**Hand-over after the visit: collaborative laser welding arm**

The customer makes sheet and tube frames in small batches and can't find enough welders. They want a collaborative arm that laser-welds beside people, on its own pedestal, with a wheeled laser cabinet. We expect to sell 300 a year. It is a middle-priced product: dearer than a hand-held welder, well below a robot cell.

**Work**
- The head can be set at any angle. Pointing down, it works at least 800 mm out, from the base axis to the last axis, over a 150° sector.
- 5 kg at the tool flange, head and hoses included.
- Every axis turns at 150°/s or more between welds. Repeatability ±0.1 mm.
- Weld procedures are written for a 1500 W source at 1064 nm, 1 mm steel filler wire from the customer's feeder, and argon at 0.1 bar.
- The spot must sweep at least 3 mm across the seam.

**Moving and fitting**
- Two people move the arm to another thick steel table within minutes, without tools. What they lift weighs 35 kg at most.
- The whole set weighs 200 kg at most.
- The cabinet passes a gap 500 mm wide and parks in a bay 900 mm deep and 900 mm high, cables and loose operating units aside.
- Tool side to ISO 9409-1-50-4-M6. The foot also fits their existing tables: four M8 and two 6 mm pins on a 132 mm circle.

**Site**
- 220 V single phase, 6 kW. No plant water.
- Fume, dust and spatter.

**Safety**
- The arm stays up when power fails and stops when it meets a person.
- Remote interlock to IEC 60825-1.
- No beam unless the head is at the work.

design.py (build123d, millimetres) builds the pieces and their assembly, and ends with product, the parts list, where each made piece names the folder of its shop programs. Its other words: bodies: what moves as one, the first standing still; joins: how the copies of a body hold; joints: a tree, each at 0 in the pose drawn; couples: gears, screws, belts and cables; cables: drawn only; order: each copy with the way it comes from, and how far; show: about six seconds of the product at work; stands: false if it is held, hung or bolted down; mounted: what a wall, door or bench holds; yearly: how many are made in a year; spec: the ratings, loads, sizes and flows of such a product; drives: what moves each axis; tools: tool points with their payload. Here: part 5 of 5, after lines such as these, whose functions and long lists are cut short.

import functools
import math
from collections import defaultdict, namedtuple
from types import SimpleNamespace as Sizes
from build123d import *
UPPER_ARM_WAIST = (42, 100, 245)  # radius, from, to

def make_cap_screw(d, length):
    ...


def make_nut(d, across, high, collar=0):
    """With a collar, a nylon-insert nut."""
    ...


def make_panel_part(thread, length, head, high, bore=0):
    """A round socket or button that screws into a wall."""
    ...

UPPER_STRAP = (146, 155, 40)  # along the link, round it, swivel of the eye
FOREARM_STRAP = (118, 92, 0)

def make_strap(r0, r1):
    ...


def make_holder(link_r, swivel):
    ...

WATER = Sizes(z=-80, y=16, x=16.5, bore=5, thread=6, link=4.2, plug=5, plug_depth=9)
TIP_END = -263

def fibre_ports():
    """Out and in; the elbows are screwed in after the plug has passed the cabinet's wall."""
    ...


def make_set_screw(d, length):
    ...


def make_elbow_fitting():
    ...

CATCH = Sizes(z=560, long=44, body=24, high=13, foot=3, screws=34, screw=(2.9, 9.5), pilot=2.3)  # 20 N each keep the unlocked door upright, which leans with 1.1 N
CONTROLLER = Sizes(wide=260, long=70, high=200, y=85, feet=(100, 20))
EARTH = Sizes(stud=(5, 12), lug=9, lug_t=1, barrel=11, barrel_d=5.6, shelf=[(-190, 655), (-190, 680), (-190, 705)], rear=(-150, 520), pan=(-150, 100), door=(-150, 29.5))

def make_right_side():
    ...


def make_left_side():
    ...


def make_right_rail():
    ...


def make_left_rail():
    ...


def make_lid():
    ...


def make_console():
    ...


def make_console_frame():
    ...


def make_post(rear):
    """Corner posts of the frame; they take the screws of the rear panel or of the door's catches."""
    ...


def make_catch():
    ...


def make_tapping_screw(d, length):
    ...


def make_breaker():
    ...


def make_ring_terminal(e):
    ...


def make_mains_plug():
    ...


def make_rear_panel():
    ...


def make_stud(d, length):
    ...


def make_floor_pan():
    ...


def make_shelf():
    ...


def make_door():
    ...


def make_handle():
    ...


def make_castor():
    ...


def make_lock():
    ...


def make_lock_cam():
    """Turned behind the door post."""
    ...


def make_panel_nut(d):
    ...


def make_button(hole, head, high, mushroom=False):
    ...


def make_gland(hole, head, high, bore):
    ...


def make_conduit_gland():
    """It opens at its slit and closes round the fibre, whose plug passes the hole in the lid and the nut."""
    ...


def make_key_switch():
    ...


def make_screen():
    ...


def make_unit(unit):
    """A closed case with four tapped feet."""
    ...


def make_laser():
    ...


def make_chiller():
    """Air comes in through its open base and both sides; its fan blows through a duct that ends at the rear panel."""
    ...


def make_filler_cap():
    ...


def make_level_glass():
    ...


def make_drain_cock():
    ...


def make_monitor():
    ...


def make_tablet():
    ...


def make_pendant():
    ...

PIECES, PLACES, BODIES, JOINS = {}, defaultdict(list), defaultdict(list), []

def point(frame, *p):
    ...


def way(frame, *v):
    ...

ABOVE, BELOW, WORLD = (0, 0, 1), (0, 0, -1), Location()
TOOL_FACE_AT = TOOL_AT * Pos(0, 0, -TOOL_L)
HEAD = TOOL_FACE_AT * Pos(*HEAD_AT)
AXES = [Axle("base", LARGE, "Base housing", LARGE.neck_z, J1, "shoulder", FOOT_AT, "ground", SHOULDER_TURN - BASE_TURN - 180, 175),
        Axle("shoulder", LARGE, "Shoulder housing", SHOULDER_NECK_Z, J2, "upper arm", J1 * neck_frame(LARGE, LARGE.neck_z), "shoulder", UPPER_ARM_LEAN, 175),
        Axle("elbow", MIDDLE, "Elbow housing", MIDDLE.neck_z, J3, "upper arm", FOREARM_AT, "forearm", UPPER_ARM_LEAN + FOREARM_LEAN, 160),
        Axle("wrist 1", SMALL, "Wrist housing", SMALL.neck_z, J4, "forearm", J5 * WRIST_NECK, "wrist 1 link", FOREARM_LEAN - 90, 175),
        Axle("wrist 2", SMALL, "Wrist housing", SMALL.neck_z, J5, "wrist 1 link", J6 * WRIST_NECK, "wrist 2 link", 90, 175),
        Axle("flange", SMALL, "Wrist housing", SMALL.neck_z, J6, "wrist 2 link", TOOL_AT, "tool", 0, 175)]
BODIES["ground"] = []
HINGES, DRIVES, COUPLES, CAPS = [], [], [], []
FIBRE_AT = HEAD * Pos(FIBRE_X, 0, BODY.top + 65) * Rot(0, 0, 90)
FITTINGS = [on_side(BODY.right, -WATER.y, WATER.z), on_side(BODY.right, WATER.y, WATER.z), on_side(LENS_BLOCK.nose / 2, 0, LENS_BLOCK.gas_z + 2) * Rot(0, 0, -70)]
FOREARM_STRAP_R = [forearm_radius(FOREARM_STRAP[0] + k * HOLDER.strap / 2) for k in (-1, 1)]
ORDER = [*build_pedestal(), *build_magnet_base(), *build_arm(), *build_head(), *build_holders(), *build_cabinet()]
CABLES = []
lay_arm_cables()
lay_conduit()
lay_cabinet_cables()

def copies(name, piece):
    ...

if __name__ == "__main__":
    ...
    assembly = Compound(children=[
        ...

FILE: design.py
        *copies("Water plug", make_set_screw(WATER.plug, 6)),  # Water plug
        *copies("Set screw M4x12", make_set_screw(4, 12)),  # Set screw M4x12
        *copies("Screw M3x25", make_cap_screw(3, 25)),  # Screw M3x25
        *copies("Screw M2.5x8", make_cap_screw(2.5, 8)),  # Screw M2.5x8
        *copies("Elbow fitting", make_elbow_fitting()),  # Elbow fitting
        *copies("Set screw M4x8", make_set_screw(4, 8)),  # Set screw M4x8
        *copies("Set screw M3x4", make_set_screw(3, 4)),  # Set screw M3x4
        *copies("Screw M6x16", make_cap_screw(6, 16)),  # Screw M6x16
        *copies("Screw M6x20", make_cap_screw(6, 20)),  # Screw M6x20
        *copies("Screw M5x20", make_cap_screw(5, 20)),  # Screw M5x20
        *copies("Screw M4x45", make_cap_screw(4, 45)),  # Screw M4x45
        *copies("Upper arm strap", make_strap(UPPER_ARM_WAIST[0], UPPER_ARM_WAIST[0])),  # Upper arm strap
        *copies("Upper arm conduit holder", make_holder(UPPER_ARM_WAIST[0], UPPER_STRAP[2])),  # Upper arm conduit holder
        *copies("Forearm strap", make_strap(*FOREARM_STRAP_R)),  # Forearm strap
        *copies("Forearm conduit holder", make_holder(FOREARM_STRAP_R[0], FOREARM_STRAP[2])),  # Forearm conduit holder
        *copies("Floor pan", make_floor_pan()),  # Floor pan
        *copies("Right side", make_right_side()),  # Right side
        *copies("Left side", make_left_side()),  # Left side
        *copies("Right rail", make_right_rail()),  # Right rail
        *copies("Left rail", make_left_rail()),  # Left rail
        *copies("Shelf", make_shelf()),  # Shelf
        *copies("Rear panel", make_rear_panel()),  # Rear panel
        *copies("Lid", make_lid()),  # Lid
        *copies("Console", make_console()),  # Console
        *copies("Console frame", make_console_frame()),  # Console frame
        *copies("Door", make_door()),  # Door
        *copies("Door post", make_post(rear=False)),  # Door post
        *copies("Rear post", make_post(rear=True)),  # Rear post
        *copies("Door stud", make_stud(4, 8)),  # Door stud
        *copies("Door catch", make_catch()),  # Door catch
        *copies("Catch screw", make_tapping_screw(*CATCH.screw)),  # Catch screw
        *copies("Castor", make_castor()),  # Castor
        *copies("Castor nut", make_nut(12, 18, 10.8, 3.6)),  # Castor nut
        *copies("Chiller", make_chiller()),  # Chiller
        *copies("Filler cap", make_filler_cap()),  # Filler cap
        *copies("Level glass", make_level_glass()),  # Level glass
        *copies("Drain cock", make_drain_cock()),  # Drain cock
        *copies("Laser source", make_laser()),  # Laser source
        *copies("Arm controller", make_unit(CONTROLLER)),  # Arm controller
        *copies("Breaker", make_breaker()),  # Breaker
        *copies("Mains plug", make_mains_plug()),  # Mains plug
        *copies("Handle", make_handle()),  # Handle
        *copies("Stop button", make_button(22, 31, 22, mushroom=True)),  # Stop button
        *copies("Panel nut M22x1", make_panel_nut(22)),  # Panel nut M22x1
        *copies("Key switch", make_key_switch()),  # Key switch
        *copies("Panel nut M16x1", make_panel_nut(16)),  # Panel nut M16x1
        *copies("Push button", make_button(16, 22, 7)),  # Push button
        *copies("Touch screen", make_screen()),  # Touch screen
        *copies("Door lock", make_lock()),  # Door lock
        *copies("Panel nut M19x1", make_panel_nut(19)),  # Panel nut M19x1
        *copies("Lock cam", make_lock_cam()),  # Lock cam
        *copies("Monitor", make_monitor()),  # Monitor
        *copies("Teach tablet", make_tablet()),  # Teach tablet
        *copies("Handwheel pendant", make_pendant()),  # Handwheel pendant
        *copies("Conduit gland", make_conduit_gland()),  # Conduit gland
        *copies("Panel nut M25x1.5", make_panel_nut(25)),  # Panel nut M25x1.5
        *copies("Cable gland M20", make_gland(20, 25, 14, 14)),  # Cable gland M20
        *copies("Panel nut M20x1.5", make_panel_nut(20)),  # Panel nut M20x1.5
        *copies("Cable gland M12", make_gland(12, 16, 14, 5)),  # Cable gland M12
        *copies("Panel nut M12x1.5", make_panel_nut(12)),  # Panel nut M12x1.5
        *copies("Cable gland M16", make_gland(16, 20, 14, 9)),  # Cable gland M16
        *copies("Panel nut M16x1.5", make_panel_nut(16)),  # Panel nut M16x1.5
        *copies("Gas inlet", make_gland(14, 17, 14, 6.2)),  # Gas inlet
        *copies("Interlock socket", make_panel_part(16, 8, 20, 9, 13)),  # Interlock socket
        *copies("Feeder socket", make_panel_part(16, 8, 20, 9, 12)),  # Feeder socket
        *copies("Work lead socket", make_panel_part(16, 8, 20, 9, 11)),  # Work lead socket
        *copies("Panel nut M14x1", make_panel_nut(14)),  # Panel nut M14x1
        *copies("Earth stud", make_stud(*EARTH.stud)),  # Earth stud
        *copies("Ring terminal", make_ring_terminal(EARTH)),  # Ring terminal
        *copies("Earth nut", make_nut(5, 8, 4.7)),  # Earth nut
        *copies("Screw M3x6", make_cap_screw(3, 6)),  # Screw M3x6
        *copies("Screw M6x12", make_cap_screw(6, 12)),  # Screw M6x12
        *copies("Screw M3x5", make_cap_screw(3, 5)),  # Screw M3x5
        *copies("Tapping screw", make_tapping_screw(4.2, 9.5)),  # Tapping screw
    ])

CHAIN = ["ground", "shoulder", "upper arm", "forearm", "wrist 1 link", "wrist 2 link", "tool"]
# The ranges are the bare arm's. With pedestal, scanners, head and conduit fitted, the controller's zones keep it from meeting them,
# and keep J1 within the conduit's slack, from 100 degrees clockwise of the pose as drawn to 80 anticlockwise.
AXIS_JOINTS = [{"name": a.name, "type": "hinge", "on": CHAIN[k], "moves": CHAIN[k + 1], "at": point(a.at, 0, 0, a.s.seat_z / 2), "axis": way(a.at, *(ABOVE if k < 2 else BELOW)),
                "range": [-a.limit - a.drawn, a.limit - a.drawn]} for k, a in enumerate(AXES)]

# J1 to J6, seconds, at welding speed: to the work, down, round a bend, along a straight seam, round a second bend, off, home.
# The head leans 15 degrees and keeps its x on the seam, so that the wire leads and the wobble runs across.
WELD_PATH = [((52.1, -33.4, 22.9, 70.7, -4.1, 99.6), 1, False), ((52.1, -37.9, 27.9, 80.3, -4.1, 99.6), 0.3, False), ((45.6, -27.3, 40.4, 81.8, 5.2, 64.3), 0.5, True),
             ((30.2, -23.9, 41.5, 71.7, 13.7, 19), 0.5, True), ((15.8, -23.1, 41.2, 66.9, 14.8, 4.2), 0.7, True), ((1.2, -25.6, 37.7, 62, 14.9, -11), 0.7, True),
             ((-8.2, -37.2, 21.9, 48.5, 10.7, -51.2), 0.5, True), ((-9.5, -50.3, 2.4, 38.2, 3.7, -81.9), 0.5, True), ((-9.5, -47.2, -4.1, 28.6, 3.7, -81.9), 0.3, False),
             ((0, 0, 0, 0, 0, 0), 1.1, False)]

product = {
    "name": "Collaborative laser welding arm",
    "yearly": 300,
    "pieces": PIECES,
    "bodies": BODIES,
    "joins": JOINS,
    "joints": AXIS_JOINTS + HINGES,
    "drives": DRIVES,
    "couples": COUPLES,
    "tools": [{"on": "Tool flange-1", "at": point(TOOL_FACE_AT, 0, 0, 0), "payload_kg": 5}],
    "cables": CABLES,
    "order": ORDER,
    "show": [{"move": {a.name: angle for a, angle in zip(AXES, pose)}, "seconds": seconds, "steady": welding} for pose, seconds, welding in WELD_PATH],
    "stands": False,
    "mounted": ["Floor plate-1"],  # anchored in use; the cabinet stands on its castors
    "spec": {"grams": 200000,
             "volts": 220, "watts": 6000, "mates": [["Tool flange-1", "PCD 50"], ["Foot-1", "PCD 132"]],
             "flows": [{"of": "water", "bar": 4, "in": point(HEAD * FITTINGS[1], -14, 0, 11), "out": point(HEAD * FITTINGS[0], -14, 0, 11), "bore": 3},
                       {"of": "water", "bar": 4, "in": point(FIBRE_AT * fibre_ports()[1], -14, 0, 11), "out": point(FIBRE_AT * fibre_ports()[0], -14, 0, 11), "bore": 3},
                       {"of": "argon", "bar": 0.1, "in": point(HEAD * FITTINGS[2], -14, 0, 11), "out": point(HEAD, 0, 0, TIP_END + 1), "bore": 3}]},
}
